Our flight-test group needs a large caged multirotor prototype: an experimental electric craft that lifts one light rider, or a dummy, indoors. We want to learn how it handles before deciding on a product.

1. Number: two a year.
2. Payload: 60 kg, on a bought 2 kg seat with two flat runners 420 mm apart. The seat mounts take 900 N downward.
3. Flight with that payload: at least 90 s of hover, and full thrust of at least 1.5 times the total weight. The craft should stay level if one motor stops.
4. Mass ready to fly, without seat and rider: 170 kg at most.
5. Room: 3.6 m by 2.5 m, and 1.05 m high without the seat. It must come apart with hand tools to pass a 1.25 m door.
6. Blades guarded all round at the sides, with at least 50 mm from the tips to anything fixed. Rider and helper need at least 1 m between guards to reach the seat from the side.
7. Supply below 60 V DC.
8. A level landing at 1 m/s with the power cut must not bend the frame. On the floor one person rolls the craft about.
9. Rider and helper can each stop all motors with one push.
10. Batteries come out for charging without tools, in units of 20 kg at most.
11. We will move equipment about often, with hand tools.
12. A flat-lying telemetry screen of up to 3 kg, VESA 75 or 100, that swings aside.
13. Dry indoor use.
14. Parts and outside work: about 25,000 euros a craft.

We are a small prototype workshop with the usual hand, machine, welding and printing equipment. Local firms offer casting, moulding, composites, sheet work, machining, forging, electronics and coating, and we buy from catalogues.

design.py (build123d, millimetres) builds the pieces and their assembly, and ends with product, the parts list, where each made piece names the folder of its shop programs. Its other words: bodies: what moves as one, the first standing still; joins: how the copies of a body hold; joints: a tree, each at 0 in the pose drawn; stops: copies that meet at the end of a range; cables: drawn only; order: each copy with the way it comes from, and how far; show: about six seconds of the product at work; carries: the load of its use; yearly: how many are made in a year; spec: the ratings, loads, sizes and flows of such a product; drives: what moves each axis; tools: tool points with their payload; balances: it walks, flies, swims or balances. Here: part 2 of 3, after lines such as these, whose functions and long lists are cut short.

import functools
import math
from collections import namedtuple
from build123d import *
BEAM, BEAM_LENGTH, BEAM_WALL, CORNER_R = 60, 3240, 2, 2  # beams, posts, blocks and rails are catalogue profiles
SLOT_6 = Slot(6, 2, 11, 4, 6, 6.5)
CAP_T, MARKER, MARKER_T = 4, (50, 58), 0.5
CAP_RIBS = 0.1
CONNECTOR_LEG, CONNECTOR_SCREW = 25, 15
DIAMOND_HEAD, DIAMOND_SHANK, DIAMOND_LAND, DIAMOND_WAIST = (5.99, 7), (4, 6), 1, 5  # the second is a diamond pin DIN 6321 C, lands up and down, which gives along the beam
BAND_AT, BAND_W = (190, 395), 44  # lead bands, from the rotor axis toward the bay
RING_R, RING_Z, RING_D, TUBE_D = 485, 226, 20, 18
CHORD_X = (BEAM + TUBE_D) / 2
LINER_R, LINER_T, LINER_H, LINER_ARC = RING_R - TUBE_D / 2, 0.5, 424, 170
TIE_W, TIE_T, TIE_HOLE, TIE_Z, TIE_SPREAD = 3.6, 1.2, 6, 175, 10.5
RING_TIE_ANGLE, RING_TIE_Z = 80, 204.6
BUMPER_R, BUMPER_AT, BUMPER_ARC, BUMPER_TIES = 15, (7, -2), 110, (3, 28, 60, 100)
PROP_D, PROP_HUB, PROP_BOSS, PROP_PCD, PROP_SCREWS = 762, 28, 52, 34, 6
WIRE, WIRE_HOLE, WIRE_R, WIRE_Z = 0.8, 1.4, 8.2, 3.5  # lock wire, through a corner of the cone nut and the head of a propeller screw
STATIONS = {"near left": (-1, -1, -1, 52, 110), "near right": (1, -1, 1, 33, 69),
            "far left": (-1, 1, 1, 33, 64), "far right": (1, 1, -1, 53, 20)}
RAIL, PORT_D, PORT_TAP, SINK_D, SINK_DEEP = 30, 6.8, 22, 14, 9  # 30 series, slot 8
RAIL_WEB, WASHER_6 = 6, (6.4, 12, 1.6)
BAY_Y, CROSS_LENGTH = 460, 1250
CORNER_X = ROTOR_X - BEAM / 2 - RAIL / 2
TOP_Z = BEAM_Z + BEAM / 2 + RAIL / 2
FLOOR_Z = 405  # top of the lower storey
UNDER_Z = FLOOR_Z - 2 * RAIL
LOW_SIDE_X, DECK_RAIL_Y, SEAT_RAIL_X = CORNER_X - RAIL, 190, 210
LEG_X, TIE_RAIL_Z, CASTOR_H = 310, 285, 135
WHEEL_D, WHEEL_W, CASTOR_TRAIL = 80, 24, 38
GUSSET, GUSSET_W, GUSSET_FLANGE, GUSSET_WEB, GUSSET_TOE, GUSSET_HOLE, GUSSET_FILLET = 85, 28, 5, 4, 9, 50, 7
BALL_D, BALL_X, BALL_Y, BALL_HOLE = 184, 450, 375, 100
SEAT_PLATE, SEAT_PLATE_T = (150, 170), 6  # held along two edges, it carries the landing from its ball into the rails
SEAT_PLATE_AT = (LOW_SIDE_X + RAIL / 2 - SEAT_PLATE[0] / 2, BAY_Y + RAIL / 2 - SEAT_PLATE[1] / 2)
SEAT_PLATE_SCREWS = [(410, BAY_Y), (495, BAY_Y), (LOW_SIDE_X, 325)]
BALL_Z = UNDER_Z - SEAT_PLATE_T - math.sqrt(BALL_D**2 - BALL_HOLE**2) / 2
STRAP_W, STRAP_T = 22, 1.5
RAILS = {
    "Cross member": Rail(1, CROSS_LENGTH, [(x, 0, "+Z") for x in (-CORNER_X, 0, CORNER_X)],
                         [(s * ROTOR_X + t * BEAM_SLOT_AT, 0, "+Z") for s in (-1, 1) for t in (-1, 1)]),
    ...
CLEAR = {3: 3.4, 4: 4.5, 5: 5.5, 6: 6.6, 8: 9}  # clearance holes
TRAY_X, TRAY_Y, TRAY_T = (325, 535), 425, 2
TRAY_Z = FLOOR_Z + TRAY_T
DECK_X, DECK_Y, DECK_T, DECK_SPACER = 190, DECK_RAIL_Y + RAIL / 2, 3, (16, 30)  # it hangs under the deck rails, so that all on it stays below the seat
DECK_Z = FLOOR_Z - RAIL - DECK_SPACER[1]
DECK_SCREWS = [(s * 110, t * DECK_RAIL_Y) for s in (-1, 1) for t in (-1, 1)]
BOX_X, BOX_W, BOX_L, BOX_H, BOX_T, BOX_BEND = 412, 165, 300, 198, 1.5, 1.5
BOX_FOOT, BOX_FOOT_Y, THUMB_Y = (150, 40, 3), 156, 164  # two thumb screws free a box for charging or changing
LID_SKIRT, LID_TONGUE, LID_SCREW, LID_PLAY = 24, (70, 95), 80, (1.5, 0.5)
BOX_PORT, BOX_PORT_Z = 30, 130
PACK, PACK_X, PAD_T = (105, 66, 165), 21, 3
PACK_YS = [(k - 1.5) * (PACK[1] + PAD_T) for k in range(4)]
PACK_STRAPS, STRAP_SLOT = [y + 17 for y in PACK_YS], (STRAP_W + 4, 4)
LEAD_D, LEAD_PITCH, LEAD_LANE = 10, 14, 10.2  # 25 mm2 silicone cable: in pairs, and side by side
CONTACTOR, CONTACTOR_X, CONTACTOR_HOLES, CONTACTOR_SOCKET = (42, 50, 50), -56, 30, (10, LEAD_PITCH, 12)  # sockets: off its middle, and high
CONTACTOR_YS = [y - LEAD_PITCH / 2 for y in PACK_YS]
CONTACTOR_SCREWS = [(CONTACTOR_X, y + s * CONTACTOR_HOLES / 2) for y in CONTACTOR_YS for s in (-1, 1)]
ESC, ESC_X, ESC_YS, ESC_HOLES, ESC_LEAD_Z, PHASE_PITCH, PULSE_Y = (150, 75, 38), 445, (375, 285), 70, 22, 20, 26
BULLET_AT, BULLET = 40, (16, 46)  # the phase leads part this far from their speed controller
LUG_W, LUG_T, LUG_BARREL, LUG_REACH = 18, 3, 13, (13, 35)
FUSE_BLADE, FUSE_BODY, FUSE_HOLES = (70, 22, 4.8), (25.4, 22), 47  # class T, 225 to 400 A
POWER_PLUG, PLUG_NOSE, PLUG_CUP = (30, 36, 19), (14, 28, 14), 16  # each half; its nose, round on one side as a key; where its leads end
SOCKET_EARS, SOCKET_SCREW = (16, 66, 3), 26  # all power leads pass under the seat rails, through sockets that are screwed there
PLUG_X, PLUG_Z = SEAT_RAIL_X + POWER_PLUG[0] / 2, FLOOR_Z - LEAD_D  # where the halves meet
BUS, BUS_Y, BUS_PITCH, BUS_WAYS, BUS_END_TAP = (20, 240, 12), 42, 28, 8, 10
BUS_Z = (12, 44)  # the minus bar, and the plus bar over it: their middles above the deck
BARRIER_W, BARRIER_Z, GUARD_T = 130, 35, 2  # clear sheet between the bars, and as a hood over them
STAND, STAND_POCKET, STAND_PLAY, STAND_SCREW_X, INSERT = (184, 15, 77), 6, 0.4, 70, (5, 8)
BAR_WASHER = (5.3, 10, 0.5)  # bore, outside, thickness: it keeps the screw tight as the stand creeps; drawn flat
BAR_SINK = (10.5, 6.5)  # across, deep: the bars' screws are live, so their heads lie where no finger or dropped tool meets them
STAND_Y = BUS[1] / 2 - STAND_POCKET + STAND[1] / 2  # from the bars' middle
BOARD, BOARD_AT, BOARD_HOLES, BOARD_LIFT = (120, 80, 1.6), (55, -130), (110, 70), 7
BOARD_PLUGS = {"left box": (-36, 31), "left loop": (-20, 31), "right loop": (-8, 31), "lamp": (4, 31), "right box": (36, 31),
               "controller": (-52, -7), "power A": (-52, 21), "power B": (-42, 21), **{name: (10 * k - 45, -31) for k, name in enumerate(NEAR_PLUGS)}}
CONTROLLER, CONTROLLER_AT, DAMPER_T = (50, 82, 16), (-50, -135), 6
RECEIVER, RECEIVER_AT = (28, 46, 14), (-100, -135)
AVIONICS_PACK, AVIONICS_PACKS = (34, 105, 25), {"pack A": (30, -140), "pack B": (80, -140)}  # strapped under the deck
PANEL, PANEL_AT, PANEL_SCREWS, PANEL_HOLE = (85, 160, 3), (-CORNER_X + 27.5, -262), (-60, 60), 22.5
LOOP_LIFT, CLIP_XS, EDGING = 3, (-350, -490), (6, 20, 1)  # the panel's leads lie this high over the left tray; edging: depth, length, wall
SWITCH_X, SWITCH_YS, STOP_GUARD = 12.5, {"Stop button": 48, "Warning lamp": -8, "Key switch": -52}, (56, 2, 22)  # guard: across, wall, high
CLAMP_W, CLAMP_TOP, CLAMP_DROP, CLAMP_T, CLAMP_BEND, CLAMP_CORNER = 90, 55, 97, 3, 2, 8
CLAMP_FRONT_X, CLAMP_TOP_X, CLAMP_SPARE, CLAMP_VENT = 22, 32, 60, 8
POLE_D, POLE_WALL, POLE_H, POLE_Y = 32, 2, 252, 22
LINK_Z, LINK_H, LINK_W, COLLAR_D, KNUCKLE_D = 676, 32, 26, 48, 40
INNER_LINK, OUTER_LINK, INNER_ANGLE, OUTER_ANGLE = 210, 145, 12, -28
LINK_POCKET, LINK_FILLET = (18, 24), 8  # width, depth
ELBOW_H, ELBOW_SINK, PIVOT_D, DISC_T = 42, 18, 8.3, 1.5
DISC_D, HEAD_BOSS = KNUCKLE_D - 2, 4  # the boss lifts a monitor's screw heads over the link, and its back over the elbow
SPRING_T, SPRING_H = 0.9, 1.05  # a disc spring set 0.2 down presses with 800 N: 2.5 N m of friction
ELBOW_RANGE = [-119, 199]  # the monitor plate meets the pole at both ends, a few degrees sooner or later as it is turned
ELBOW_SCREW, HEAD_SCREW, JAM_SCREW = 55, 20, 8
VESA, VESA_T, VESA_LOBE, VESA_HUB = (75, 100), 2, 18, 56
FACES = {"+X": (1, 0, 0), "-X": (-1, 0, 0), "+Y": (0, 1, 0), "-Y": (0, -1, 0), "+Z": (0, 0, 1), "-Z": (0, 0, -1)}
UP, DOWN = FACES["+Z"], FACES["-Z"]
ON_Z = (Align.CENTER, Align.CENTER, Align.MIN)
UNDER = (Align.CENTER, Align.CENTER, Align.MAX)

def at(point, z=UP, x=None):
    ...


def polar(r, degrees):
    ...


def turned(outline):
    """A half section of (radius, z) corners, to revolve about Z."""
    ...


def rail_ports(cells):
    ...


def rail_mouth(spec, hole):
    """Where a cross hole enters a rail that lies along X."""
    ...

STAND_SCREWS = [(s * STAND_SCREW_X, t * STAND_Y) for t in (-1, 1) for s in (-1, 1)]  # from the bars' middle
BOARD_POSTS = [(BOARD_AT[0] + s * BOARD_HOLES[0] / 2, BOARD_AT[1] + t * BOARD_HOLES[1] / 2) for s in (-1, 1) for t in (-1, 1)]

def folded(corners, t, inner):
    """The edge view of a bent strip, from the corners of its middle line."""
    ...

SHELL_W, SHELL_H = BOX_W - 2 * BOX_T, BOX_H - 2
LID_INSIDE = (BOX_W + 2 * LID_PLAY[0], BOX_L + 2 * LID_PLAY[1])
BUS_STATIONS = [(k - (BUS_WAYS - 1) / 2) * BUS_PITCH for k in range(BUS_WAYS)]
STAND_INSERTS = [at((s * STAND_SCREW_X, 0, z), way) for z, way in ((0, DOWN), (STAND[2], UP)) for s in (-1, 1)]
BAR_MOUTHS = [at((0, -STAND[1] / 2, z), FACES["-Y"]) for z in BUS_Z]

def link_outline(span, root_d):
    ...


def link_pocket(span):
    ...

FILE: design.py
def make_outer_link():
    with BuildPart() as part:
        extrude(link_outline(OUTER_LINK, KNUCKLE_D), LINK_H)
        Cylinder(KNUCKLE_D / 2 - 2, ELBOW_H, align=ON_Z)
        with Locations((OUTER_LINK, 0)):
            Cylinder(DISC_D / 2, LINK_H + HEAD_BOSS, align=ON_Z)
        extrude(link_pocket(OUTER_LINK), LINK_POCKET[1], mode=Mode.SUBTRACT)
        with Locations((0, 0, ELBOW_H)):
            CounterBoreHole(PIVOT_D / 2, ELBOW_SINK / 2, ELBOW_H - LINK_H)
        with Locations((OUTER_LINK, 0)):
            Hole(4)  # M8
    return part.part


def make_friction_disc():
    with BuildPart() as part:
        Cylinder(DISC_D / 2, DISC_T, align=ON_Z)
        Hole(4.2)
    return part.part


def make_monitor_plate():
    with BuildPart() as part:
        with BuildSketch():
            Circle(VESA_HUB / 2)
            for angle in (45, -45):
                SlotCenterToCenter(VESA[1] * math.sqrt(2), VESA_LOBE, rotation=angle)
            Circle(PIVOT_D / 2, mode=Mode.SUBTRACT)
            for pitch in VESA:  # VESA 75 and 100; a monitor stands on 6 mm spacers, over the pivot screw
                with GridLocations(pitch, pitch, 2, 2):
                    Circle(CLEAR[4] / 2, mode=Mode.SUBTRACT)
        extrude(amount=VESA_T)
    return part.part


# ================================================================ bought pieces
KEYS = {3: 2.5, 4: 3, 5: 4, 6: 5, 8: 6}


def cap_screw(d, length):
    with BuildPart() as part:
        Cylinder({4: 7, 5: 8.5, 6: 10, 8: 13}[d] / 2, d, align=ON_Z)
        Cylinder(d / 2, length, align=UNDER)
        with BuildSketch(Plane.XY.offset(d)):
            RegularPolygon(KEYS[d] / 2, 6, major_radius=False)
        extrude(amount=-d / 2, mode=Mode.SUBTRACT)
    return part.part


def propeller_screw():
    """Its head is cross-drilled for lock wire."""
    with BuildPart() as part:
        add(cap_screw(5, 45))
        with Locations(at((0, 0, WIRE_Z), FACES["+Y"])):
            Hole(WIRE_HOLE / 2)
    return part.part


def button_screw(d, length):
    r, h = {3: 5.7, 4: 7.6, 5: 9.5, 6: 10.5, 8: 14}[d] / 2, 0.55 * d
    with BuildPart() as part:
        revolve(turned([(0, -length), (d / 2, -length), (d / 2, 0), (r, 0), (r, 0.15 * h), (0.85 * r, 0.5 * h), (0.45 * r, h), (0, h)]), Axis.Z)
        with BuildSketch(Plane.XY.offset(h)):
            RegularPolygon(0.3 * d, 6, major_radius=False)
        extrude(amount=-0.6 * h, mode=Mode.SUBTRACT)
    return part.part


def hex_bolt(d, length, flats, head):
    with BuildPart() as part:
        with BuildSketch():
            RegularPolygon(flats / 2, 6, major_radius=False)
        extrude(amount=head)
        Cylinder(d / 2, length, align=UNDER)
    return part.part


FLANGE_D, FLANGE_H = 17.9, 8  # M8, DIN 6921 and 6923


def flange_head(length):
    """A bolt of that length, or a nut."""
    with BuildPart() as part:
        with BuildSketch():
            RegularPolygon(6.5, 6, major_radius=False)
        extrude(amount=FLANGE_H)
        revolve(turned([(0, 0), (FLANGE_D / 2, 0), (FLANGE_D / 2, 1.2), (6, 2.6), (0, 2.6)]), Axis.Z)
        if length:
            Cylinder(4, length, align=UNDER)
        else:
            Hole(4)
    return part.part


def set_screw(d, length):
    with BuildPart() as part:
        Cylinder(d / 2, length, align=UNDER)
        with BuildSketch():
            RegularPolygon(d / 4, 6, major_radius=False)
        extrude(amount=-0.4 * length, mode=Mode.SUBTRACT)
    return part.part


def dowel(d, length):
    with BuildPart() as part:
        Cylinder(d / 2, length, align=ON_Z)
        chamfer(part.edges().filter_by(GeomType.CIRCLE), d / 10)
    return part.part


def diamond_pin():
    """A round shank, and a head that bears only on two lands, toward +Y and -Y."""
    r, length, land = DIAMOND_HEAD[0] / 2, DIAMOND_HEAD[1], DIAMOND_LAND / 2
    flank = [(land, r), (land, math.sqrt(r**2 - land**2)), (DIAMOND_WAIST / 2, 0)]
    side = flank + [(x, -y) for x, y in flank[1::-1]]
    with BuildPart() as part:
        with BuildSketch():
            Polygon(*side[::-1], *[(-x, y) for x, y in side], align=None)
        extrude(amount=length)
        revolve(turned([(0, 0), (r, 0), (r, length - 0.8), (r - 0.8, length), (0, length)]), Axis.Z, mode=Mode.INTERSECT)
        Cylinder(DIAMOND_SHANK[0] / 2, DIAMOND_SHANK[1], align=UNDER)
        chamfer(part.edges().sort_by(Axis.Z)[0], 0.5)
    return part.part


def nut(d, flats, height, collar=0):
    with BuildPart() as part:
        with BuildSketch():
            RegularPolygon(flats / 2, 6, major_radius=False)
        extrude(amount=height)
        if collar:
            Cylinder(0.47 * flats, height + collar, align=ON_Z)
        Hole(d / 2)
    return part.part


def bush(bore, *steps):
    """A round piece from its bore and its (diameter, from z, to z) steps."""
    with BuildPart() as part:
        for d, low, high in steps:
            with Locations((0, 0, low)):
                Cylinder(d / 2, high - low, align=ON_Z)
        if bore:
            Hole(bore / 2)
    return part.part


NUT_TOP, NUT_FOOT = -0.4, {6: -5, 8: -6.6}  # by the slot's mouth


def hammer_nut(slot, d):
    """Drops through a slot that runs along X, and locks with a quarter turn."""
    neck, wing, foot = slot.mouth / 2 - 0.1, slot.wide / 2 - 0.25, NUT_FOOT[slot.mouth]
    with BuildPart() as part:
        revolve(turned([(d / 2, NUT_TOP), (neck - 0.1, NUT_TOP), (neck - 0.1, -slot.lip), (wing, -slot.lip), (wing, -slot.shoulder),
                        (wing + 1.1 * (foot + slot.shoulder), foot), (d / 2, foot)]), Axis.Z)
        Box(2 * neck, 20, 20, mode=Mode.INTERSECT)
    return part.part


def corner_connector():
    """Lies in the 6 mm slots of beam (along +Y) and post (along +Z); the origin is where their faces meet."""
    neck, wing = SLOT_6.mouth / 2 - 0.2, SLOT_6.wide / 2 - 0.5
    half = [(neck, -0.3), (neck, -SLOT_6.lip), (wing, -SLOT_6.lip), (wing, -SLOT_6.shoulder), (wing - 1.2, -5.2)]
    with BuildPart() as part:
        for plane, reach in ((Plane((0, -5.2, 0), x_dir=(-1, 0, 0), z_dir=(0, 1, 0)), CONNECTOR_LEG + 5.2), (Plane.XY.offset(0.3), CONNECTOR_LEG)):
            with BuildSketch(plane):
                with BuildLine():
                    Polyline(*half, *[(-x, y) for x, y in reversed(half)], close=True)
                make_face()
            extrude(amount=reach, dir=plane.z_dir)
        with Locations((0, -2.75, 0)):
            Box(2 * neck, 4.9, 2)
        with Locations((0, CONNECTOR_SCREW, 0), at((0, 0, CONNECTOR_SCREW), FACES["+Y"])):
            Hole(2, SLOT_6.deep)
    return part.part


def end_cap(size, cells=1):
    with BuildPart() as part:
        with BuildSketch():
            RectangleRounded(size, cells * size, CORNER_R)
        extrude(amount=CAP_T)
        chamfer(part.edges().group_by(Axis.Z)[-1], 0.8)
        if size == BEAM:
            plug = BEAM - 2 * (SLOT_6.deep + BEAM_WALL) + CAP_RIBS
            Box(plug, plug, 8, align=UNDER)
            Box(plug - 4, plug - 4, 8, align=UNDER, mode=Mode.SUBTRACT)
        else:
            with Locations(*[(0, y) for y in rail_ports(cells)]):
                Cylinder((PORT_D + CAP_RIBS) / 2, 8, align=UNDER)
    return part.part


def taut(circles, grow):
    """The area inside a band drawn tight round circles (x, y, r) that are listed anticlockwise."""
    rounds = [(Vector(x, y), r + grow) for x, y, r in circles]
    normals = []
    for (a, ra), (b, rb) in zip(rounds, rounds[1:] + rounds[:1]):
        normals.append(math.atan2((b - a).Y, (b - a).X) - math.acos((ra - rb) / (b - a).length))
    with BuildSketch() as area:
        with BuildLine():
            for k, (centre, r) in enumerate(rounds):
                start, sweep = math.degrees(normals[k - 1]), math.degrees(normals[k] - normals[k - 1]) % 360
                arc = CenterArc(centre, r, start, sweep)
                onward, r_onward = rounds[(k + 1) % len(rounds)]
                Line(arc @ 1, onward + Vector(polar(r_onward, start + sweep)))
        make_face()
    return area.sketch


def band(circles, width, t, head=None):
    """A strap or cable tie; head: the angle on the first circle at which a tie's lock sits."""
    with BuildPart() as part:
        extrude(taut(circles, t), width / 2, both=True)
        if head is not None:
            x, y, r = circles[0]
            with Locations(Location((Vector(x, y) + polar(r + 2.6, head)), head)):
                Box(4.4, 5, width + 1.6)
        extrude(taut(circles, 0), width, both=True, mode=Mode.SUBTRACT)
    return part.part


def box_corners(x0, x1, y0, y1, r):
    return [(x1 - r, y1 - r, r), (x0 + r, y1 - r, r), (x0 + r, y0 + r, r), (x1 - r, y0 + r, r)]


def upright_tie():
    behind = -TUBE_D / 2 - LINER_T + 0.2
    return band([(0, 0, TUBE_D / 2), (behind, 8, 0.3), (behind, -8, 0.3)], TIE_W, TIE_T, 35)


def ring_tie():
    return band([(0, 0, RING_D / 2), (LINER_R - LINER_T / 2 - RING_R, RING_TIE_Z + 2.4 - RING_Z, 0.4)], TIE_W, TIE_T, 10)


def bumper_tie():
    return band([(*BUMPER_AT, BUMPER_R), (0, 0, RING_D / 2)], TIE_W, TIE_T, -20)


def hub_strap():
    return band([(CHORD_X, 0, TUBE_D / 2), (-CHORD_X, 0, TUBE_D / 2)], STRAP_W, 2)


def lock_wire():
    """Drawn taut, as a loop without its twisted tail."""
    pull = math.sqrt(WIRE_HOLE**2 - WIRE**2) / 2 - 0.02
    return band(box_corners(WIRE_R + pull, PROP_PCD / 2 - pull, -5.4, 5.4, 0.6), WIRE, WIRE)


def lead_clip():
    with BuildPart() as part:
        with BuildSketch(Plane.YZ):
            Rectangle(20, 6, align=(Align.CENTER, Align.MIN))
            with Locations((0, LOOP_LIFT)):
                SlotOverall(12.4, 3.4, mode=Mode.SUBTRACT)
        extrude(amount=5, both=True)
    return part.part


def tray_edging():
    """The origin is on the tray's top edge; the sheet lies toward -X."""
    depth, length, wall = EDGING
    inward = (Align.MAX, Align.CENTER, Align.CENTER)
    with BuildPart() as part:
        with Locations((wall, 0, -TRAY_T / 2)):
            Box(depth + wall, length, TRAY_T + 2 * wall, align=inward)
        with Locations((0, 0, -TRAY_T / 2)):
            Box(2 * depth, 2 * length, TRAY_T, align=inward, mode=Mode.SUBTRACT)
    return part.part


LEAD_X = BEAM / 2 + LEAD_D / 2 + 0.5


def lead_band():
    corners = box_corners(-BEAM / 2, BEAM / 2, -BEAM / 2, BEAM / 2, CORNER_R)[1:3]
    return band(corners + [(LEAD_X, s * 2.5 * LEAD_LANE, LEAD_D / 2 + 0.5) for s in (-1, 1)], BAND_W, 0.6)


def cushion_strap():
    """Drawn with x outward along the craft and y up."""
    inner, outer, plate = BAY_Y - RAIL / 2, BAY_Y + RAIL / 2, UNDER_Z - SEAT_PLATE_T / 2
    top = box_corners(inner, outer, UNDER_Z, FLOOR_Z, CORNER_R)[:2]
    return band([(BALL_Y, BALL_Z, BALL_D / 2), (outer, plate, SEAT_PLATE_T / 2), *top, (outer - SEAT_PLATE[1], plate, SEAT_PLATE_T / 2)], STRAP_W, STRAP_T)


PACK_Z = BOX_T + PAD_T


def pack_strap(width, height):
    """Round a pack and, through two slots, round the sheet that it lies on; the height is from that sheet's far face."""
    return band(box_corners(-width / 2, width / 2, 0, height, 4)[:2] + box_corners(-width / 2, width / 2, 0, height, 0.4)[2:], STRAP_W, STRAP_T)


def bumper():
    with BuildPart() as part:
        with BuildSketch(Plane.XZ):
            with Locations((RING_R, 0)):
                with Locations(BUMPER_AT):
                    Circle(BUMPER_R)
                Circle(RING_D / 2, mode=Mode.SUBTRACT)
                with Locations((TUBE_D / 2 + 0.5, 0)):
                    Rectangle(40, 40, align=(Align.MAX, Align.MIN), mode=Mode.SUBTRACT)
                with Locations((2, 0)):
                    Rectangle(40, 80, align=(Align.MAX, Align.CENTER), mode=Mode.SUBTRACT)
        revolve(axis=Axis.Z, revolution_arc=BUMPER_ARC)
    return part.part


def cushion():
    with BuildPart() as part:
        Sphere(BALL_D / 2)
    return part.part


CROWN_Z, AXLE_D = 104, 8


def castor_stem():
    with BuildPart() as part:
        revolve(turned([(0, CROWN_Z - 7), (9, CROWN_Z - 7), (9, CROWN_Z - 3.1), (6, CROWN_Z - 3.1), (6, CROWN_Z + 0.1), (23, CROWN_Z + 0.1), (23, CROWN_Z + 8),
                        (14, CROWN_Z + 16), (8, CROWN_Z + 16), (8, CASTOR_H), (4, CASTOR_H), (4, CASTOR_H + 18), (0, CASTOR_H + 18)]), Axis.Z)
        with BuildSketch(Plane.XY.offset(CASTOR_H)):
            RegularPolygon(11, 6, major_radius=False)
        extrude(amount=-10)
    return part.part


def castor_fork():
    with BuildPart() as part:
        extrude(Plane.XZ * taut([(CASTOR_TRAIL, WHEEL_D / 2, 11), (22, CROWN_Z - 4, 4), (-18, CROWN_Z - 4, 4)], 0), WHEEL_W / 2 + 5, both=True)
        with Locations((0, 0, CROWN_Z - 3)):
            Box(200, WHEEL_W + 5, 100, align=UNDER, mode=Mode.SUBTRACT)
        pedal = [(20, CROWN_Z - 2), (CASTOR_TRAIL + 20, CROWN_Z - 6), (CASTOR_TRAIL + WHEEL_D / 2 + 8, CROWN_Z - 16)]
        extrude(Plane.XZ * folded(pedal, 2, 10), WHEEL_W / 2, both=True)  # the brake pedal, released, in one with the fork
        Hole(6.1)
        with Locations(at((CASTOR_TRAIL, 0, WHEEL_D / 2), FACES["+Y"])):
            Cylinder(AXLE_D / 2, WHEEL_W + 16)
    return part.part


def castor_hub():
    with BuildPart() as part:
        half = [(AXLE_D / 2 + 0.05, WHEEL_W / 2 + 2.3), (9, WHEEL_W / 2 + 2.3), (11, 4), (25, 4), (27, WHEEL_W / 2), (30, WHEEL_W / 2)]
        revolve(turned(half + [(r, -z) for r, z in reversed(half)]), Axis.Z)
    return part.part


def castor_tyre():
    with BuildPart() as part:
        Cylinder(WHEEL_D / 2, WHEEL_W)
        fillet(part.edges().filter_by(GeomType.CIRCLE), 7)
        Hole(30)
    return part.part


def pack(size):
    with BuildPart() as part:
        Box(*size, align=ON_Z)
        fillet(part.edges().group_by(Axis.Z)[-1] + part.edges().filter_by(Axis.Z), 4)
    return part.part


PACK_SOCKETS = (-LEAD_PITCH / 2, -LEAD_PITCH * 3 / 2)  # minus and plus
DATA_SOCKET, DATA_Z, COIL_SOCKET = (6, 14, 8), 75, (14, 8, 8)  # a pack's CAN socket, its height in the box, and a contactor's coil socket


def flight_pack():
    with BuildPart() as part:
        add(pack(PACK))
        with Locations(*[at((-PACK[0] / 2, y, BOX_PORT_Z - PACK_Z), FACES["+X"]) for y in PACK_SOCKETS]):
            Cylinder(LEAD_D / 2 + 1.5, 4)
        with Locations((-(PACK[0] + DATA_SOCKET[0]) / 2, PACK_SOCKETS[0], DATA_Z - PACK_Z)):
            Box(*DATA_SOCKET)
        with Locations((0, -24, PACK[2])):  # charge and balance socket
            Box(44, 10, 6, align=ON_Z)
        with BuildSketch(Plane.XZ.offset(14)):  # lifting loop
            with Locations((0, PACK[2])):
                RectangleRounded(84, 44, 14)
                RectangleRounded(80, 40, 12, mode=Mode.SUBTRACT)
        extrude(amount=-16)
    return part.part


def contactor():
    x, y, height = CONTACTOR_SOCKET
    with BuildPart() as part:
        Box(*CONTACTOR, align=ON_Z)
        fillet(part.edges().filter_by(Axis.Z), 6)
        with Locations((0, 0, CONTACTOR[2])):
            Box(*COIL_SOCKET, align=ON_Z)
            with Locations((-x, -y), (x, y)):  # shrouded sockets, in and out
                Cylinder(LEAD_D / 2 + 2, height, align=ON_Z)
        with GridLocations(0, CONTACTOR_HOLES, 1, 2):
            Hole(2.5, 12)
    return part.part


def fuse():
    with BuildPart() as part:
        with Locations((FUSE_HOLES / 2, 0, FUSE_BLADE[2] / 2)):
            Box(*FUSE_BLADE)
            Cylinder(FUSE_BODY[0] / 2, FUSE_BODY[1], rotation=(0, 90, 0))
        with Locations((0, 0), (FUSE_HOLES, 0)):
            Hole(5.15)
    return part.part


def cable_lug():
    start, end = LUG_REACH
    with BuildPart() as part:
        with BuildSketch():
            Circle(LUG_W / 2)
            Rectangle(start + 2, LUG_BARREL - 1, align=(Align.MIN, Align.CENTER))
        extrude(amount=LUG_T)
        with Locations(at((end, 0, LUG_T / 2), FACES["+X"])):
            Cylinder(LUG_BARREL / 2, end - start, align=UNDER)
            Hole(LEAD_D / 2 + 0.1, end - start - 4)
        Hole(CLEAR[8] / 2)
    return part.part


def disc_spring():
    with BuildPart() as part:
        revolve(turned([(8, 0), (8, SPRING_T), (4.1, SPRING_H), (4.1, SPRING_H - SPRING_T)]), Axis.Z)
    return part.part


def speed_controller():
    with BuildPart() as part:
        Box(*ESC, align=ON_Z)
        fillet(part.edges().filter_by(Axis.Z), 4)
        with Locations((0, 0, ESC[2])):
            with GridLocations(0, 9, 1, 7):  # cooling fins
                Box(ESC[0] - 30, 5, 9, align=UNDER, mode=Mode.SUBTRACT)
        sockets = [(ESC[0] / 2, y) for y in (-PHASE_PITCH, 0, PHASE_PITCH)] + [(-ESC[0] / 2, s * LEAD_PITCH / 2) for s in (-1, 1)] + [(-ESC[0] / 2, s * PULSE_Y) for s in (-1, 1)]
        with Locations(*[at((x, y, ESC_LEAD_Z), FACES["+X"]) for x, y in sockets]):
            Cylinder(LEAD_D / 2 + 0.7, 8)
        with GridLocations(ESC_HOLES, 0, 2, 1):
            Hole(2, 10)
    return part.part


def power_plug(male):
    """One half, soldered to its two leads; the halves meet at x = 0."""
    with BuildPart() as part:
        with BuildSketch(Plane.YZ):
            SlotOverall(*POWER_PLUG[1:])
        extrude(amount=-POWER_PLUG[0] if male else POWER_PLUG[0])
        if not male:
            with BuildSketch(Plane((POWER_PLUG[0] / 2, 0, FLOOR_Z - PLUG_Z))):
                RectangleRounded(*SOCKET_EARS[:2], 4)
                with GridLocations(0, 2 * SOCKET_SCREW, 1, 2):
                    Circle(CLEAR[6] / 2, mode=Mode.SUBTRACT)
            extrude(amount=-SOCKET_EARS[2])
        with BuildSketch(Plane.YZ) as nose:
            Rectangle(*PLUG_NOSE[1:])
            fillet(nose.vertices().group_by(Axis.X)[0], 6.5)
            fillet(nose.vertices().group_by(Axis.X)[-1], 4)
        extrude(amount=PLUG_NOSE[0], mode=Mode.ADD if male else Mode.SUBTRACT)
        with Locations(*[at((0, s * LEAD_PITCH / 2, 0), FACES["+X"]) for s in (-1, 1)]):
            Hole(LEAD_D / 2 + 0.1, POWER_PLUG[0])
    return part.part


def cased_unit(size):
    with BuildPart() as part:
        Box(*size, align=ON_Z)
        fillet(part.edges().filter_by(Axis.Z), 5)
        chamfer(part.edges().group_by(Axis.Z)[-1], 1.5)
    return part.part


SWITCH_BODY = 40
SWITCH_BARREL = [(0, -SWITCH_BODY), (10, -SWITCH_BODY), (10, -14), (11, -14), (11, 0), (14.5, 0), (14.5, 8)]


def stop_button():
    with BuildPart() as part:
        revolve(turned([*SWITCH_BARREL, (9, 8), (9, 16), (19, 16), (19, 22), (12, 27), (0, 28)]), Axis.Z)
    return part.part


def stop_guard():
    """The mushroom stands 8 above its rim: a palm works it, a brushing arm does not."""
    across, wall, height = STOP_GUARD
    with BuildPart() as part:
        Cylinder(across / 2, height, align=ON_Z)
        with Locations((0, 0, height)):
            CounterBoreHole(PANEL_HOLE / 2, across / 2 - wall, height - wall)
    return part.part


def warning_lamp():
    with BuildPart() as part:
        revolve(turned([*SWITCH_BARREL, (13, 8), (12, 14), (0, 16)]), Axis.Z)
    return part.part


def key_switch():
    with BuildPart() as part:
        revolve(turned([*SWITCH_BARREL, (10, 12), (0, 12)]), Axis.Z)
        with BuildSketch(Plane.XZ):
            with Locations((0, 21)):
                Circle(11)
        extrude(amount=1.2, both=True)
    return part.part


# ================================================================ layout: where each copy stands, how it is joined and when it goes in
PLACES, JOINS, BODIES, JOINTS, DRIVES, CABLES = {}, [], {"frame": []}, [], [], []


def place(name, *spots, body=None):
    known = PLACES.setdefault(name, [])
    copies = [f"{name}-{len(known) + k + 1}" for k in range(len(spots))]
    known += spots
    if body:
        BODIES.setdefault(body, []).extend(copies)
    return copies


def way(frame, local):
    return [round(v, 6) for v in (frame * Pos(local)).position - frame.position]


def spot(frame, local=(0, 0, 0)):
    return [round(v, 3) for v in (frame * Pos(local)).position]


def fit(steps, name, spots, travel, along=UP, body=None):
    """Places copies that go in together, all from the first one's own direction "along"."""
    copies = place(name, *spots, body=body)
    steps.append({"put": copies, "from": way(spots[0], along), "travel": travel} if steps else {"put": copies})
    return copies


def tie(steps, name, spots, *held, body=None):
    copies = place(name, *spots, body=body)
    steps.append({"put": copies, "in_place": "tied"})
    JOINS.extend([copy, other, "tie"] for copy in copies for other in held)
    return copies


def join(kind, *pairs):
    JOINS.extend([a, b, kind] for a, b in pairs)


def fit_group(steps, name, inner, direction, travel):
    steps += [{"group": name, "steps": inner}, {"put": [f"@{name}"], "from": direction, "travel": travel}]


def hammer_nuts(steps, mouths, name="Hammer nut"):
    """mouths: on a rail's face, X along its slot."""
    for mouth in mouths:
        fit(steps, name, [mouth], 10)
        steps[-1]["turn"] = {"at": spot(mouth), "axis": way(mouth, UP), "angle": 90}


def slot_screws(steps, screw, mouths, grip):
    for direction in dict.fromkeys(tuple(way(m, UP)) for m in mouths):
        fit(steps, screw, [m * Pos(0, 0, grip) for m in mouths if tuple(way(m, UP)) == direction], GUSSET + 10)


def fit_slotted(steps, name, where, mouths, grip, screw, along=UP):
    """A piece screwed to the slots of rails."""
    hammer_nuts(steps, mouths)
    copy, = fit(steps, name, [where], 40, along)
    slot_screws(steps, screw, mouths, grip)
    return copy


def rail_screws(steps, name, where, keep=lambda hole: True):
    spec = RAILS[name]
    for face in dict.fromkeys(h[2] for h in spec.sunk if keep(h)):
        long = spec.cells == 2 and "Z" in face
        fit(steps, "Long frame screw" if long else "Frame screw", [where * rail_mouth(spec, h) * Pos(0, 0, -SINK_DEEP) for h in spec.sunk if h[2] == face and keep(h)], 75 if long else 45)


def fit_gusset(steps, corner, first, second, closed):
    x = first if Vector(first).cross(Vector(second)).dot(Vector(closed)) > 0 else second
    where = at(corner, closed, x)
    mouths = [where * at((GUSSET_HOLE, 0, 0), FACES["+Y"], FACES["+X"]), where * at((0, GUSSET_HOLE, 0), FACES["+X"], FACES["+Y"])]
    fit_slotted(steps, "Gusset", where, mouths, GUSSET_FLANGE, "Gusset screw", (0.7, 0.7, 0))


def fit_castor(steps, name, x, y):
    """Castors, legs and tie rail are a trestle for the floor. Two screws free each trestle for a free flight, which ends on the cushions."""
    where = Pos(x, y) * Rot(0, 0, 180)
    axle = where * at((CASTOR_TRAIL, 0, WHEEL_D / 2), FACES["+Y"])
    parts = (place("Castor stem", where) + place("Castor fork", where, body=f"{name} fork")
             + place("Castor hub", axle, body=f"{name} wheel") + place("Castor tyre", axle, body=f"{name} wheel"))
    steps.append({"put": parts, "from": DOWN, "travel": 25})
    JOINTS.append({"name": f"{name} swivel", "type": "hinge", "on": "frame", "moves": f"{name} fork", "at": [x, y, CROWN_Z], "axis": UP})
    JOINTS.append({"name": f"{name} castor", "type": "hinge", "on": f"{name} fork", "moves": f"{name} wheel", "at": spot(axle), "axis": way(axle, UP)})


def build_bay(steps):
    both = (-1, 1)
    low_z = FLOOR_Z - RAIL
    fit(steps, "Deck rail", [Pos(0, t * DECK_RAIL_Y, FLOOR_Z - RAIL / 2) for t in both], 0)
    for s in both:
        where = Pos(s * LOW_SIDE_X, 0, low_z) * Rot(0, 0, 90 * s)
        fit(steps, "Lower side rail", [where], 40, FACES["-Y"])
        rail_screws(steps, "Lower side rail", where)
    for t in both:
        lower, upper = (Pos(0, t * BAY_Y, z) * Rot(0, 0, 90 + 90 * t) for z in (low_z, TOP_Z))
        sill, = fit(steps, "Lower cross member", [lower], 40, FACES["-Y"])
        rail_screws(steps, "Lower cross member", lower, lambda h: h[2] == "-Y")
        fit(steps, "Bay upright", [at((x, t * BAY_Y, (FLOOR_Z + TOP_Z - RAIL / 2) / 2), FACES["+X"], UP) for x in (-CORNER_X, 0, CORNER_X)], 40, FACES["+X"])
        rail_screws(steps, "Lower cross member", lower, lambda h: h[2] == "-Z")
        legs = [at((s * LEG_X, t * BAY_Y, (UNDER_Z + CASTOR_H) / 2), (s, 0, 0), UP) for s in both]
        fit(steps, "Leg", legs, 40, FACES["-X"])
        rail_screws(steps, "Lower cross member", lower, lambda h: h[2] == "+Z")
        fit(steps, "Tie rail", [Pos(0, t * BAY_Y, TIE_RAIL_Z)], 40, (0, t, 0))
        for leg in legs:
            rail_screws(steps, "Leg", leg)
        cross, = fit(steps, "Cross member", [upper], 40)
        rail_screws(steps, "Cross member", upper)
        for s in both:
            join("press", (fit(steps, "Rail cap", [at((s * CROSS_LENGTH / 2, t * BAY_Y, TOP_Z), (s, 0, 0), UP)], 12)[0], cross))
            end = at((s * RAILS["Lower cross member"].length / 2, t * BAY_Y, low_z), (s, 0, 0), FACES["+Y"])
            join("press", (fit(steps, "Deep rail cap", [end], 12)[0], sill))  # covers the sawn end
            fit_gusset(steps, (s * (LEG_X - RAIL / 2), t * BAY_Y, TIE_RAIL_Z - RAIL / 2), (-s, 0, 0), DOWN, (0, t, 0))
            fit_gusset(steps, (s * (CORNER_X - RAIL / 2), t * BAY_Y, TOP_Z - RAIL / 2), (-s, 0, 0), DOWN, (0, t, 0))
    fit(steps, "Upper side rail", [Pos(s * CORNER_X, 0, TOP_Z) * Rot(0, 0, 90) for s in both], 40)
    for name, (s, t, *_) in STATIONS.items():
        fit_gusset(steps, (s * CORNER_X, t * (BAY_Y - RAIL / 2), TOP_Z - RAIL / 2), (0, -t, 0), DOWN, (-s, 0, 0))
        fit_gusset(steps, (s * (CORNER_X - RAIL / 2), t * (BAY_Y - RAIL / 2), TOP_Z), (-s, 0, 0), (0, -t, 0), UP)
        fit_castor(steps, name, s * LEG_X, t * BAY_Y)
        where = at((s * SEAT_PLATE_AT[0], t * SEAT_PLATE_AT[1], UNDER_Z - SEAT_PLATE_T / 2), (0, 0, s * t), (s, 0, 0))
        mouths = [at((s * x, t * y, UNDER_Z), DOWN, FACES["+X" if y == BAY_Y else "+Y"]) for x, y in SEAT_PLATE_SCREWS]
        fit_slotted(steps, "Cushion seat", where, mouths, SEAT_PLATE_T, "Cushion screw", (0, 0, -s * t))
        ball, = fit(steps, "Cushion", [Pos(s * BALL_X, t * BALL_Y, BALL_Z)], 40, DOWN)
        tie(steps, "Cushion strap", [at((s * BALL_X, 0, 0), (t, 0, 0), (0, t, 0))], ball, f"Lower cross member-{1 + (t > 0)}")
    for s in both:
        mouths = [at((s * SEAT_RAIL_X, y, FLOOR_Z), UP, FACES["+X"]) for y, *_ in RAILS["Seat rail"].sunk]
        hammer_nuts(steps, mouths)
        seat_rail, = fit(steps, "Seat rail", [Pos(s * SEAT_RAIL_X, 0, FLOOR_Z + RAIL / 2) * Rot(0, 0, 90)], 40)
        fit(steps, "Seat rail washer", [m * Pos(0, 0, RAIL - SINK_DEEP) for m in mouths], 15)
        slot_screws(steps, "Seat rail screw", mouths, RAIL - SINK_DEEP + WASHER_6[2])  # sunk, to leave the rail's top to the seat
        for t in both:
            join("press", (fit(steps, "Rail cap", [at((s * SEAT_RAIL_X, t * (BAY_Y + RAIL / 2), FLOOR_Z + RAIL / 2), (0, t, 0), UP)], 12)[0], seat_rail))


def cable(d, finish, *corners):
    """A lead along straight runs, with a bend of 3.2 diameters' radius at each corner."""
    points = [Vector(*c) for c in corners]
    runs = [(b - a).normalized() for a, b in zip(points, points[1:])]
    through = [(points[0], runs[0])]
    for corner, before, after in zip(points[1:], runs, runs[1:]):
        back = 3.2 * d * math.tan(math.radians(before.get_angle(after)) / 2)
        if back > 0.5:
            through += [(corner - before * back, before), (corner + after * back, after)]
    through.append((points[-1], runs[-1]))
    CABLES.append({"d": d, "finish": f"{finish} plastic", "through": [["frame", [round(v, 1) for v in p], [round(v, 3) for v in w]] for p, w in through]})


def board_plug(name):
    x, y = BOARD_PLUGS[name]
    return BOARD_AT[0] + x, BOARD_AT[1] + y, DECK_Z + BOARD_LIFT + BOARD[2]


PACK_STATIONS = range(2, 6)  # a left and a right pack share each station, as do a left and a right speed controller at the others
POLES_OF = ((0, "black"), (1, "red"))
HARNESS_Z, HARNESS_Y = 386, -135  # the thin cables leave the board here, between the minus and the plus leads


def fused(station, pole):
    return pole and station not in PACK_STATIONS


def bus_terminal(s, station, pole):
    """Where a lug or a fuse lies on a bar, X outward; the right one lies on the left one."""
    lift = (FUSE_BLADE[2] if fused(station, pole) else LUG_T) * (s > 0)
    return Pos(0, BUS_Y + BUS_STATIONS[station], DECK_Z + BUS_Z[pole] + BUS[2] / 2 + lift) * Rot(0, 0, 90 - 90 * s)


def bus_lug(s, station, pole):
    where = bus_terminal(s, station, pole)
    return where * Pos(FUSE_HOLES, 0, FUSE_BLADE[2]) if fused(station, pole) else where


def bus_entry(s, station, pole, out=LUG_REACH[0] + 4):
    return spot(bus_lug(s, station, pole), (out, 0, LUG_T / 2))


def fit_plug(steps, s, y):
    """The socket, which shrouds its contacts, is on the side of the bus bars."""
    where = at((s * PLUG_X, y, PLUG_Z), UP, (-s, 0, 0))
    mouths = [at((s * SEAT_RAIL_X, y + t * SOCKET_SCREW, FLOOR_Z), DOWN, FACES["+Y"]) for t in (-1, 1)]
    hammer_nuts(steps, mouths)
    steps.append({"put": place("Power plug", where) + place("Power socket", where), "from": DOWN, "travel": 40})
    slot_screws(steps, "Plate screw", mouths, SOCKET_EARS[2])


def build_battery_box(steps, s, tray):
    """A box holds its own packs and contactors; unplugged, it lifts out by its handle."""
    box, name = tray * Pos(BOX_X, 0, TRAY_T + BOX_FOOT[2]), "left" if s < 0 else "right"
    tub, top = [], []
    shell, = fit(tub, "Box shell", [box], 0)
    for t in (-1, 1):
        join("press", (fit(tub, "Clinch nut", [box * at((0, t * (BOX_L / 2 - BOX_T), BOX_H - LID_SCREW), (0, -t, 0))], 6)[0], shell))
        join("weld", (fit(tub, "Box foot", [box * Rot(0, 0, 90 - 90 * t) * Pos(0, BOX_FOOT_Y, -BOX_FOOT[2])], 10, DOWN)[0], shell))
    join("weld", (fit(tub, "Box wall", [box * at((SHELL_W / 2, 0, 0), FACES["+X"], FACES["+Y"])], 20)[0], shell))  # TIG
    wall, = fit(tub, "Box port wall", [box * at((-SHELL_W / 2, 0, 0), FACES["-X"], FACES["-Y"])], 20)
    join("weld", (wall, shell))
    fit(tub, "Contactor", [box * Pos(CONTACTOR_X, y, BOX_T) for y in CONTACTOR_YS], BOX_H)
    fit(tub, "Contactor screw", [box * at((x, y, 0), DOWN) for x, y in CONTACTOR_SCREWS], 16)
    for grommet in fit(tub, "Grommet", [box * at((-SHELL_W / 2, y, BOX_PORT_Z), FACES["-X"]) for y in PACK_YS], 10):
        join("snap", (grommet, wall))
    join("glue", (fit(tub, "Pack pad", [box * Pos(PACK_X, 0, BOX_T)], BOX_H)[0], shell))
    for y, strap_y in zip(PACK_YS, PACK_STRAPS):
        cells, = fit(tub, "Flight pack", [box * Pos(PACK_X, y, PACK_Z)], BOX_H)
        if y < PACK_YS[-1]:
            divider = box * at((PACK_X, y + PACK[1] / 2, PACK_Z + PACK[2] / 2), FACES["+Y"], FACES["+X"])
            join("glue", (fit(tub, "Pack divider", [divider], BOX_H, FACES["-Y"])[0], cells))
        tie(tub, "Pack strap", [box * Pos(PACK_X, strap_y) * Rot(90, 0, 0)], cells, shell)
    lid, = fit(top, "Box lid", [box * Pos(0, 0, BOX_H)], 0)
    join("weld", (fit(top, "Box handle", [box * Pos(0, 0, BOX_H + BOX_T)], 20)[0], lid))
    fit_group(tub, f"{name} lid", top, UP, LID_TONGUE[1] + 5)
    for t in (-1, 1):
        fit(tub, "Lid screw", [box * at((0, t * (LID_INSIDE[1] / 2 + BOX_T), BOX_H - LID_SCREW), (0, t, 0))], 10)
    fit_group(steps, f"{name} box", tub, UP, 280)
    fit(steps, "Thumb screw", [box * Pos(0, t * THUMB_Y) for t in (-1, 1)], 15)
    wire_battery_box(steps, s, box, name)

def wire_battery_box(steps, s, box, name):
    face, lid_of, drop_x = PACK_X - PACK[0] / 2, BOX_T + CONTACTOR[2], -119
    off, socket_z = CONTACTOR_SOCKET[0], lid_of + CONTACTOR_SOCKET[2]
    for k, y in enumerate(PACK_YS):
        station, (minus, plus), out = PACK_STATIONS[k if s > 0 else 3 - k], [y + v for v in PACK_SOCKETS], y + LEAD_PITCH / 2
        cable(LEAD_D, "red", *[spot(box, p) for p in ((face - 2, plus, BOX_PORT_Z), (CONTACTOR_X - off, plus, BOX_PORT_Z), (CONTACTOR_X - off, plus, socket_z))])
        runs = ([(face - 2, minus, BOX_PORT_Z), (drop_x, minus, BOX_PORT_Z)],
                [(CONTACTOR_X + off, out, socket_z), (CONTACTOR_X + off, out, BOX_PORT_Z), (drop_x, out, BOX_PORT_Z)])
        for (pole, colour), run in zip(POLES_OF, runs):  # down to the plug, and on from its socket
            run, entry = [spot(box, p) for p in run], bus_entry(s, station, pole)
            lead_y = run[-1][1]
            turn_x = 172 + math.copysign(4, (lead_y - s * y) * (entry[1] - s * y))  # the lead on the inside of the bend turns first
            cable(LEAD_D, colour, *run, (*run[-1][:2], PLUG_Z), (s * (PLUG_X + PLUG_CUP), lead_y, PLUG_Z))
            cable(LEAD_D, colour, (s * (PLUG_X - PLUG_CUP), lead_y, PLUG_Z), (s * turn_x, lead_y, PLUG_Z), (s * 115, *entry[1:]), entry)
        fit_plug(steps, s, s * y)
    coil_z, data_x = lid_of + COIL_SOCKET[2], face - DATA_SOCKET[0]
    for a, b in zip(CONTACTOR_YS, CONTACTOR_YS[1:]):
        cable(3, "yellow", spot(box, (CONTACTOR_X, a + COIL_SOCKET[1] / 2, coil_z - 4)), spot(box, (CONTACTOR_X, b - COIL_SOCKET[1] / 2, coil_z - 4)))
        cable(3, "green", spot(box, (data_x + 2, a + DATA_SOCKET[1] / 2, DATA_Z)), spot(box, (data_x + 2, b - DATA_SOCKET[1] / 2, DATA_Z)))
    k, port_z = 0 if s > 0 else -1, BOX_PORT_Z - 9  # the harness enters by the nearest port, and branches at its contactor
    y, first = PACK_YS[k], CONTACTOR_YS[k]
    cable(3, "green", *[spot(box, (x, first, z)) for x, z in ((CONTACTOR_X + 4, coil_z), (CONTACTOR_X + 4, DATA_Z), (data_x, DATA_Z))])
    hang_x, pin_x = -102, CONTACTOR_X - 2
    inside = [(hang_x, s * HARNESS_Y, 55), (hang_x, y, 95), (hang_x, y, port_z), (pin_x - 4, y, port_z), (pin_x, y, 90), (pin_x, first, 70), (pin_x, first, coil_z)]
    plug, coupling = board_plug(f"{name} box"), box * Pos(hang_x, s * HARNESS_Y, 20)
    cable(5, "yellow", plug, (*plug[:2], HARNESS_Z), (plug[0], HARNESS_Y, HARNESS_Z), (*spot(coupling)[:2], HARNESS_Z), spot(coupling, (0, 0, -8)))
    cable(5, "yellow", spot(coupling, (0, 0, 8)), *[spot(box, p) for p in inside])
    fit(steps, "Harness plug", [coupling], 60)


def build_speed_controllers(steps, s):
    lead_z, face = TRAY_Z + ESC_LEAD_Z, ESC_X - ESC[0] / 2 - 4
    foot_x, head_x = s * (PLUG_X + POWER_PLUG[0] + 10), s * (face - 10)  # between these the leads climb onto the tray
    for t in (-1, 1):
        for k, y in enumerate(ESC_YS):
            where = Pos(s * ESC_X, t * y, TRAY_Z) * Rot(0, 0, 90 - 90 * s)
            fit(steps, "Speed controller", [where], 45)
            fit(steps, "Controller screw", [where * at((u * ESC_HOLES / 2, 0, -TRAY_T), DOWN) for u in (-1, 1)], 14)
            fit(steps, "Phase connector", [where * at((ESC[0] / 2 + BULLET_AT, u * PHASE_PITCH, ESC_LEAD_Z), FACES["+X"]) for u in (-1, 0, 1)], 40)
            station = k if t < 0 else BUS_WAYS - 1 - k
            for pole, colour in POLES_OF:  # minus runs under the pack leads and the deck rail, plus over them
                lead_y, entry = t * (y + (pole - 0.5) * LEAD_PITCH), bus_entry(s, station, pole)
                lane_x, lane_z = s * (140 - 12 * pole + 24 * k), (FLOOR_Z if pole else DECK_Z) + LEAD_D / 2 + 1
                cable(LEAD_D, colour, (s * face, lead_y, lead_z), (head_x, lead_y, lead_z), (foot_x, lead_y, PLUG_Z), (s * (PLUG_X + PLUG_CUP), lead_y, PLUG_Z))
                cable(LEAD_D, colour, (s * (PLUG_X - PLUG_CUP), lead_y, PLUG_Z), (lane_x, lead_y, PLUG_Z),
                      (lane_x, t * (DECK_Y + 12), lane_z), (lane_x, entry[1], lane_z), bus_entry(s, station, pole, LUG_REACH[1] + 6), entry)
            n = 2 * (t > 0) + 1 - k  # the pulse lead runs along the seat rail's outer side
            plug, end_y = board_plug(f"{'left' if s < 0 else 'right'} esc {n}"), t * y - PULSE_Y
            low, run_x, run_z = DECK_Z + 27 + 3 * n, s * (SEAT_RAIL_X + RAIL / 2 + 12 - 3 * n), FLOOR_Z + 9
            cable(2.5, "orange", plug, (*plug[:2], low), (run_x, plug[1], low), (run_x, plug[1], run_z), (run_x, end_y, run_z), (s * 300, end_y, run_z),
                  (head_x, end_y, lead_z), (s * face, end_y, lead_z))


def build_bus_bar(steps, pole):
    """A bar with all its lugs; on the plus bar each speed controller's lug hangs on the far blade of its own fuse."""
    inner = []
    fit(inner, "Bus bar", [Pos(0, BUS_Y, DECK_Z + BUS_Z[pole])], 0)
    for station in range(BUS_WAYS):
        piece, thick, bolt = ("Fuse", FUSE_BLADE[2], "Fuse bolt") if fused(station, pole) else ("Cable lug", LUG_T, "Terminal bolt")
        for s in (-1, 1):
            fit(inner, piece, [bus_terminal(s, station, pole)], 20)
        fit(inner, bolt, [bus_terminal(1, station, pole) * Pos(0, 0, thick)], 25)
        if fused(station, pole):
            lugs = [bus_lug(s, station, pole) for s in (-1, 1)]
            fit(inner, "Cable lug", lugs, 20)
            fit(inner, "Fuse bolt", [lug * Pos(0, 0, LUG_T) for lug in lugs], 25)
            fit(inner, "Fuse nut", [lug * at((0, 0, -thick), DOWN) for lug in lugs], 16)
    fit_group(steps, "plus bar" if pole else "minus bar", inner, FACES["+Y"], STAND_POCKET + 5)


def build_bus(steps):
    bus = Pos(0, BUS_Y, DECK_Z)
    for t in (-1, 1):
        where, inner = bus * Pos(0, t * STAND_Y) * Rot(0, 0, 90 + 90 * t), []
        stand, = fit(inner, "Bus stand", [where], 0)
        for mouth in STAND_INSERTS:
            join("press", (fit(inner, "Insert", [where * mouth], 12)[0], stand))
        fit_group(steps, "near stand" if t < 0 else "far stand", inner, UP if t < 0 else FACES["+Y"], STAND_POCKET + 5)
        fit(steps, "Stand screw", [where * mouth * Pos(0, 0, DECK_T) for mouth in STAND_INSERTS[:2]], 14)
        if t < 0:
            build_bus_bar(steps, 0)
            fit(steps, "Bus barrier", [bus * Pos(0, 0, BARRIER_Z)], STAND_POCKET + 5, FACES["+Y"])
            build_bus_bar(steps, 1)
        seats = [where * mouth * Pos(0, 0, -BAR_SINK[1]) for mouth in BAR_MOUTHS]
        fit(steps, "Bar washer", seats, BAR_SINK[1] + 2)
        fit(steps, "Bar screw", [seat * Pos(0, 0, BAR_WASHER[2]) for seat in seats], 20)  # 0.7 N m; the pockets carry the bars
    fit(steps, "Bus hood", [bus], STAND[2] + 5)
    fit(steps, "Stand screw", [bus * Pos(x, y, STAND[2] + GUARD_T) for x, y in STAND_SCREWS], 14)


def build_deck(steps):
    inner, top, under = [], Pos(0, 0, DECK_Z), DECK_Z - DECK_T
    deck, = fit(inner, "Deck", [Pos(0, 0, under)], 0)
    join("press", *[(c, deck) for c in fit(inner, "Standoff", [Pos(x, y, under) for x, y in BOARD_POSTS], 14, DOWN)])
    build_bus(inner)
    for name, (x, y) in AVIONICS_PACKS.items():
        seat = at((x, y, under), DOWN, FACES["+X"])
        join("glue", (fit(inner, "Avionics pad", [seat], 20)[0], deck))
        battery, = fit(inner, "Avionics pack", [seat * Pos(0, 0, PAD_T)], 30)
        tie(inner, "Avionics strap", [seat * Pos(0, 0, -DECK_T) * Rot(90, 0, 0)], battery, deck)
        (pin_x, pin_y, pin_z), low, edge, high = board_plug(name), under - PAD_T - AVIONICS_PACK[2] / 2, -DECK_Y - 10, DECK_Z + 24
        for pole, colour in POLES_OF:  # round the deck's edge
            side = 1.25 - 2.5 * pole
            cable(2.2, colour, (x + side, y - AVIONICS_PACK[1] / 2, low), (x + side, edge, low), (pin_x + side, edge, high), (pin_x + side, pin_y, high), (pin_x + side, pin_y, pin_z))
    fit(inner, "Interface board", [top * Pos(*BOARD_AT, BOARD_LIFT)], 20)
    fit(inner, "Board screw", [top * Pos(x, y, BOARD_LIFT + BOARD[2]) for x, y in BOARD_POSTS], 10)
    damper, = fit(inner, "Damper pad", [top * Pos(*CONTROLLER_AT)], 20)
    join("glue", (damper, deck), (fit(inner, "Flight controller", [top * Pos(*CONTROLLER_AT, DAMPER_T)], 20)[0], damper),
         (fit(inner, "Receiver", [top * Pos(*RECEIVER_AT)], 20)[0], deck))
    mouths = [at((x, y, FLOOR_Z - RAIL), DOWN, FACES["+X"]) for x, y in DECK_SCREWS]
    hammer_nuts(steps, mouths)
    fit_group(steps, "deck", inner, DOWN, STAND[2] + 10)
    for mouth in mouths:
        fit(steps, "Deck spacer", [mouth], 30, (0, -math.copysign(1, mouth.position.Y), 0))
    slot_screws(steps, "Deck screw", mouths, DECK_SPACER[1] + DECK_T)
    lid_x, lid_z = CONTROLLER_AT[0] + 15, DECK_Z + DAMPER_T + CONTROLLER[2]  # the flight controller's sockets are in its lid
    for name, d, colour, back in (("controller", 3, "grey", 0), ("power A", 2.5, "red", 0), ("power B", 2.5, "red", 10)):
        (x, y, z), high = board_plug(name), lid_z + 11 + 0.4 * back
        cable(d, colour, (lid_x - back, y, lid_z), (lid_x - back, y, high), (x, y, high), (x, y, z))
    (x, y), to_x = RECEIVER_AT, CONTROLLER_AT[0] - 15
    cable(2.5, "orange", (x, y + 15, DECK_Z + RECEIVER[2]), (x, y + 15, lid_z + 11), (to_x, y + 15, lid_z + 11), (to_x, y + 15, lid_z))


def build_panel(steps):
    panel = Pos(*PANEL_AT, TOP_Z + RAIL / 2)
    mouths = [panel * at((-CORNER_X - PANEL_AT[0], y, 0), UP, FACES["+Y"]) for y in PANEL_SCREWS]
    fit_slotted(steps, "Switch panel", panel, mouths, PANEL[2], "Plate screw")
    fit(steps, "Stop guard", [panel * Pos(SWITCH_X, SWITCH_YS["Stop button"], PANEL[2])], 10)
    ends = []
    for name, y in SWITCH_YS.items():
        seat = panel * Pos(SWITCH_X, y, PANEL[2] + STOP_GUARD[1] * (name == "Stop button"))
        fit(steps, name, [seat], SWITCH_BODY + STOP_GUARD[2])
        fit(steps, "Switch nut", [panel * at((SWITCH_X, y, 0), DOWN)], SWITCH_BODY + 5)
        ends.append(seat.position - (0, 0, SWITCH_BODY))
    stop, lamp, key = ends
    for k, (name, colour) in enumerate((("left loop", "blue"), ("right loop", "blue"), ("lamp", "white"))):  # under the seat rail, over the tray, and up
        plug, lane_y, turn_x, tray_y, z = board_plug(name), HARNESS_Y - 8 - 4 * k, 4 * k - 288, stop.Y + 2 - 4 * k, TRAY_Z + LOOP_LIFT
        rise = [(lamp.X, tray_y, 530), (lamp.X, lamp.Y, 580), lamp] if name == "lamp" else [(stop.X, tray_y, stop.Z)]
        cable(3, colour, plug, (*plug[:2], HARNESS_Z), (plug[0], lane_y, HARNESS_Z), (-240, lane_y, HARNESS_Z), (-264, lane_y, z), (turn_x, lane_y, z),
              (turn_x, tray_y, z), (stop.X, tray_y, z), *rise)
    for x in (stop.X - 5, stop.X + 5):  # each loop goes on through its own pole of the key switch
        cable(3, "blue", (x, stop.Y, stop.Z), (x, stop.Y, key.Z - 20), (x, key.Y, key.Z - 20), (x, key.Y, key.Z))
    join("glue", (fit(steps, "Tray edging", [Pos(-TRAY_X[0], stop.Y - 2, TRAY_Z)], 10, FACES["+X"])[0], "Tray-1"))
    join("glue", *[(clip, "Tray-1") for clip in fit(steps, "Lead clip", [Pos(x, stop.Y - 2, TRAY_Z) for x in CLIP_XS], 15)])


def build_arm(steps):
    foot, mast = Pos(0, -BAY_Y - RAIL / 2, TOP_Z + RAIL / 2), []
    mouths = [foot * at((s * CLAMP_TOP_X, RAIL / 2, 0), UP, FACES["+X"]) for s in (-1, 1)] + [foot * at((s * CLAMP_FRONT_X, 0, -RAIL / 2), FACES["-Y"], FACES["+X"]) for s in (-1, 1)]
    hammer_nuts(steps, mouths)
    plate, = fit(mast, "Arm foot", [foot], 0)
    pole, = fit(mast, "Pole", [foot * Pos(0, POLE_Y, CLAMP_T)], 20)
    join("weld", (pole, plate))  # MIG fillet
    fit_group(steps, "mast", mast, [0, -0.7, 0.7], 40)
    slot_screws(steps, "Plate screw", mouths, CLAMP_T)
    inner = Pos(0, foot.position.Y + POLE_Y, LINK_Z) * Rot(0, 0, INNER_ANGLE)
    fit(steps, "Inner link", [inner], POLE_H)  # with its set screw slack it slides and swings on the pole
    fit(steps, "Collar screw", [inner * at((-POLE_D / 2 - 8, 0, LINK_H / 2), FACES["-X"])], 12)
    join("press", (fit(steps, "Pole cap", [foot * Pos(0, POLE_Y, CLAMP_T + POLE_H)], 15)[0], pole))
    elbow = inner * Pos(INNER_LINK, 0, LINK_H) * Rot(0, 0, OUTER_ANGLE - INNER_ANGLE)
    head = elbow * Pos(OUTER_LINK, 0, DISC_T + LINK_H + HEAD_BOSS)
    for name, base, pivot, piece, thick, screw, length, swing in (("elbow", "frame", elbow, "Outer link", LINK_H, "Elbow screw", ELBOW_SCREW, ELBOW_RANGE),
                                                                  ("head", "arm elbow", head, "Monitor plate", VESA_T, "Head screw", HEAD_SCREW, None)):
        own = None if base == "frame" else base
        disc, = fit(steps, "Friction disc", [pivot], 10, body=own)
        moved, = fit(steps, piece, [pivot * Pos(0, 0, DISC_T)], 10, body=f"arm {name}")
        fit(steps, "Disc spring", [pivot * Pos(0, 0, DISC_T + thick)], 20, body=own)
        seat = pivot * Pos(0, 0, DISC_T + thick + SPRING_H)
        fit(steps, screw, [seat], 70, body=own)
        jam = place("Jam screw", seat * at((0, 0, -length - JAM_SCREW), DOWN), body=own)  # locks the setting from below
        steps.append({"put": jam, "path": [[0, 0, -25], [0, 150, 0], [0, 0, 300]]})
        JOINTS.append({"name": f"arm {name}", "type": "hinge", "on": base, "moves": f"arm {name}", "at": spot(pivot), "axis": UP, "holds_by": [disc, moved], **({"range": swing} if swing else {})})
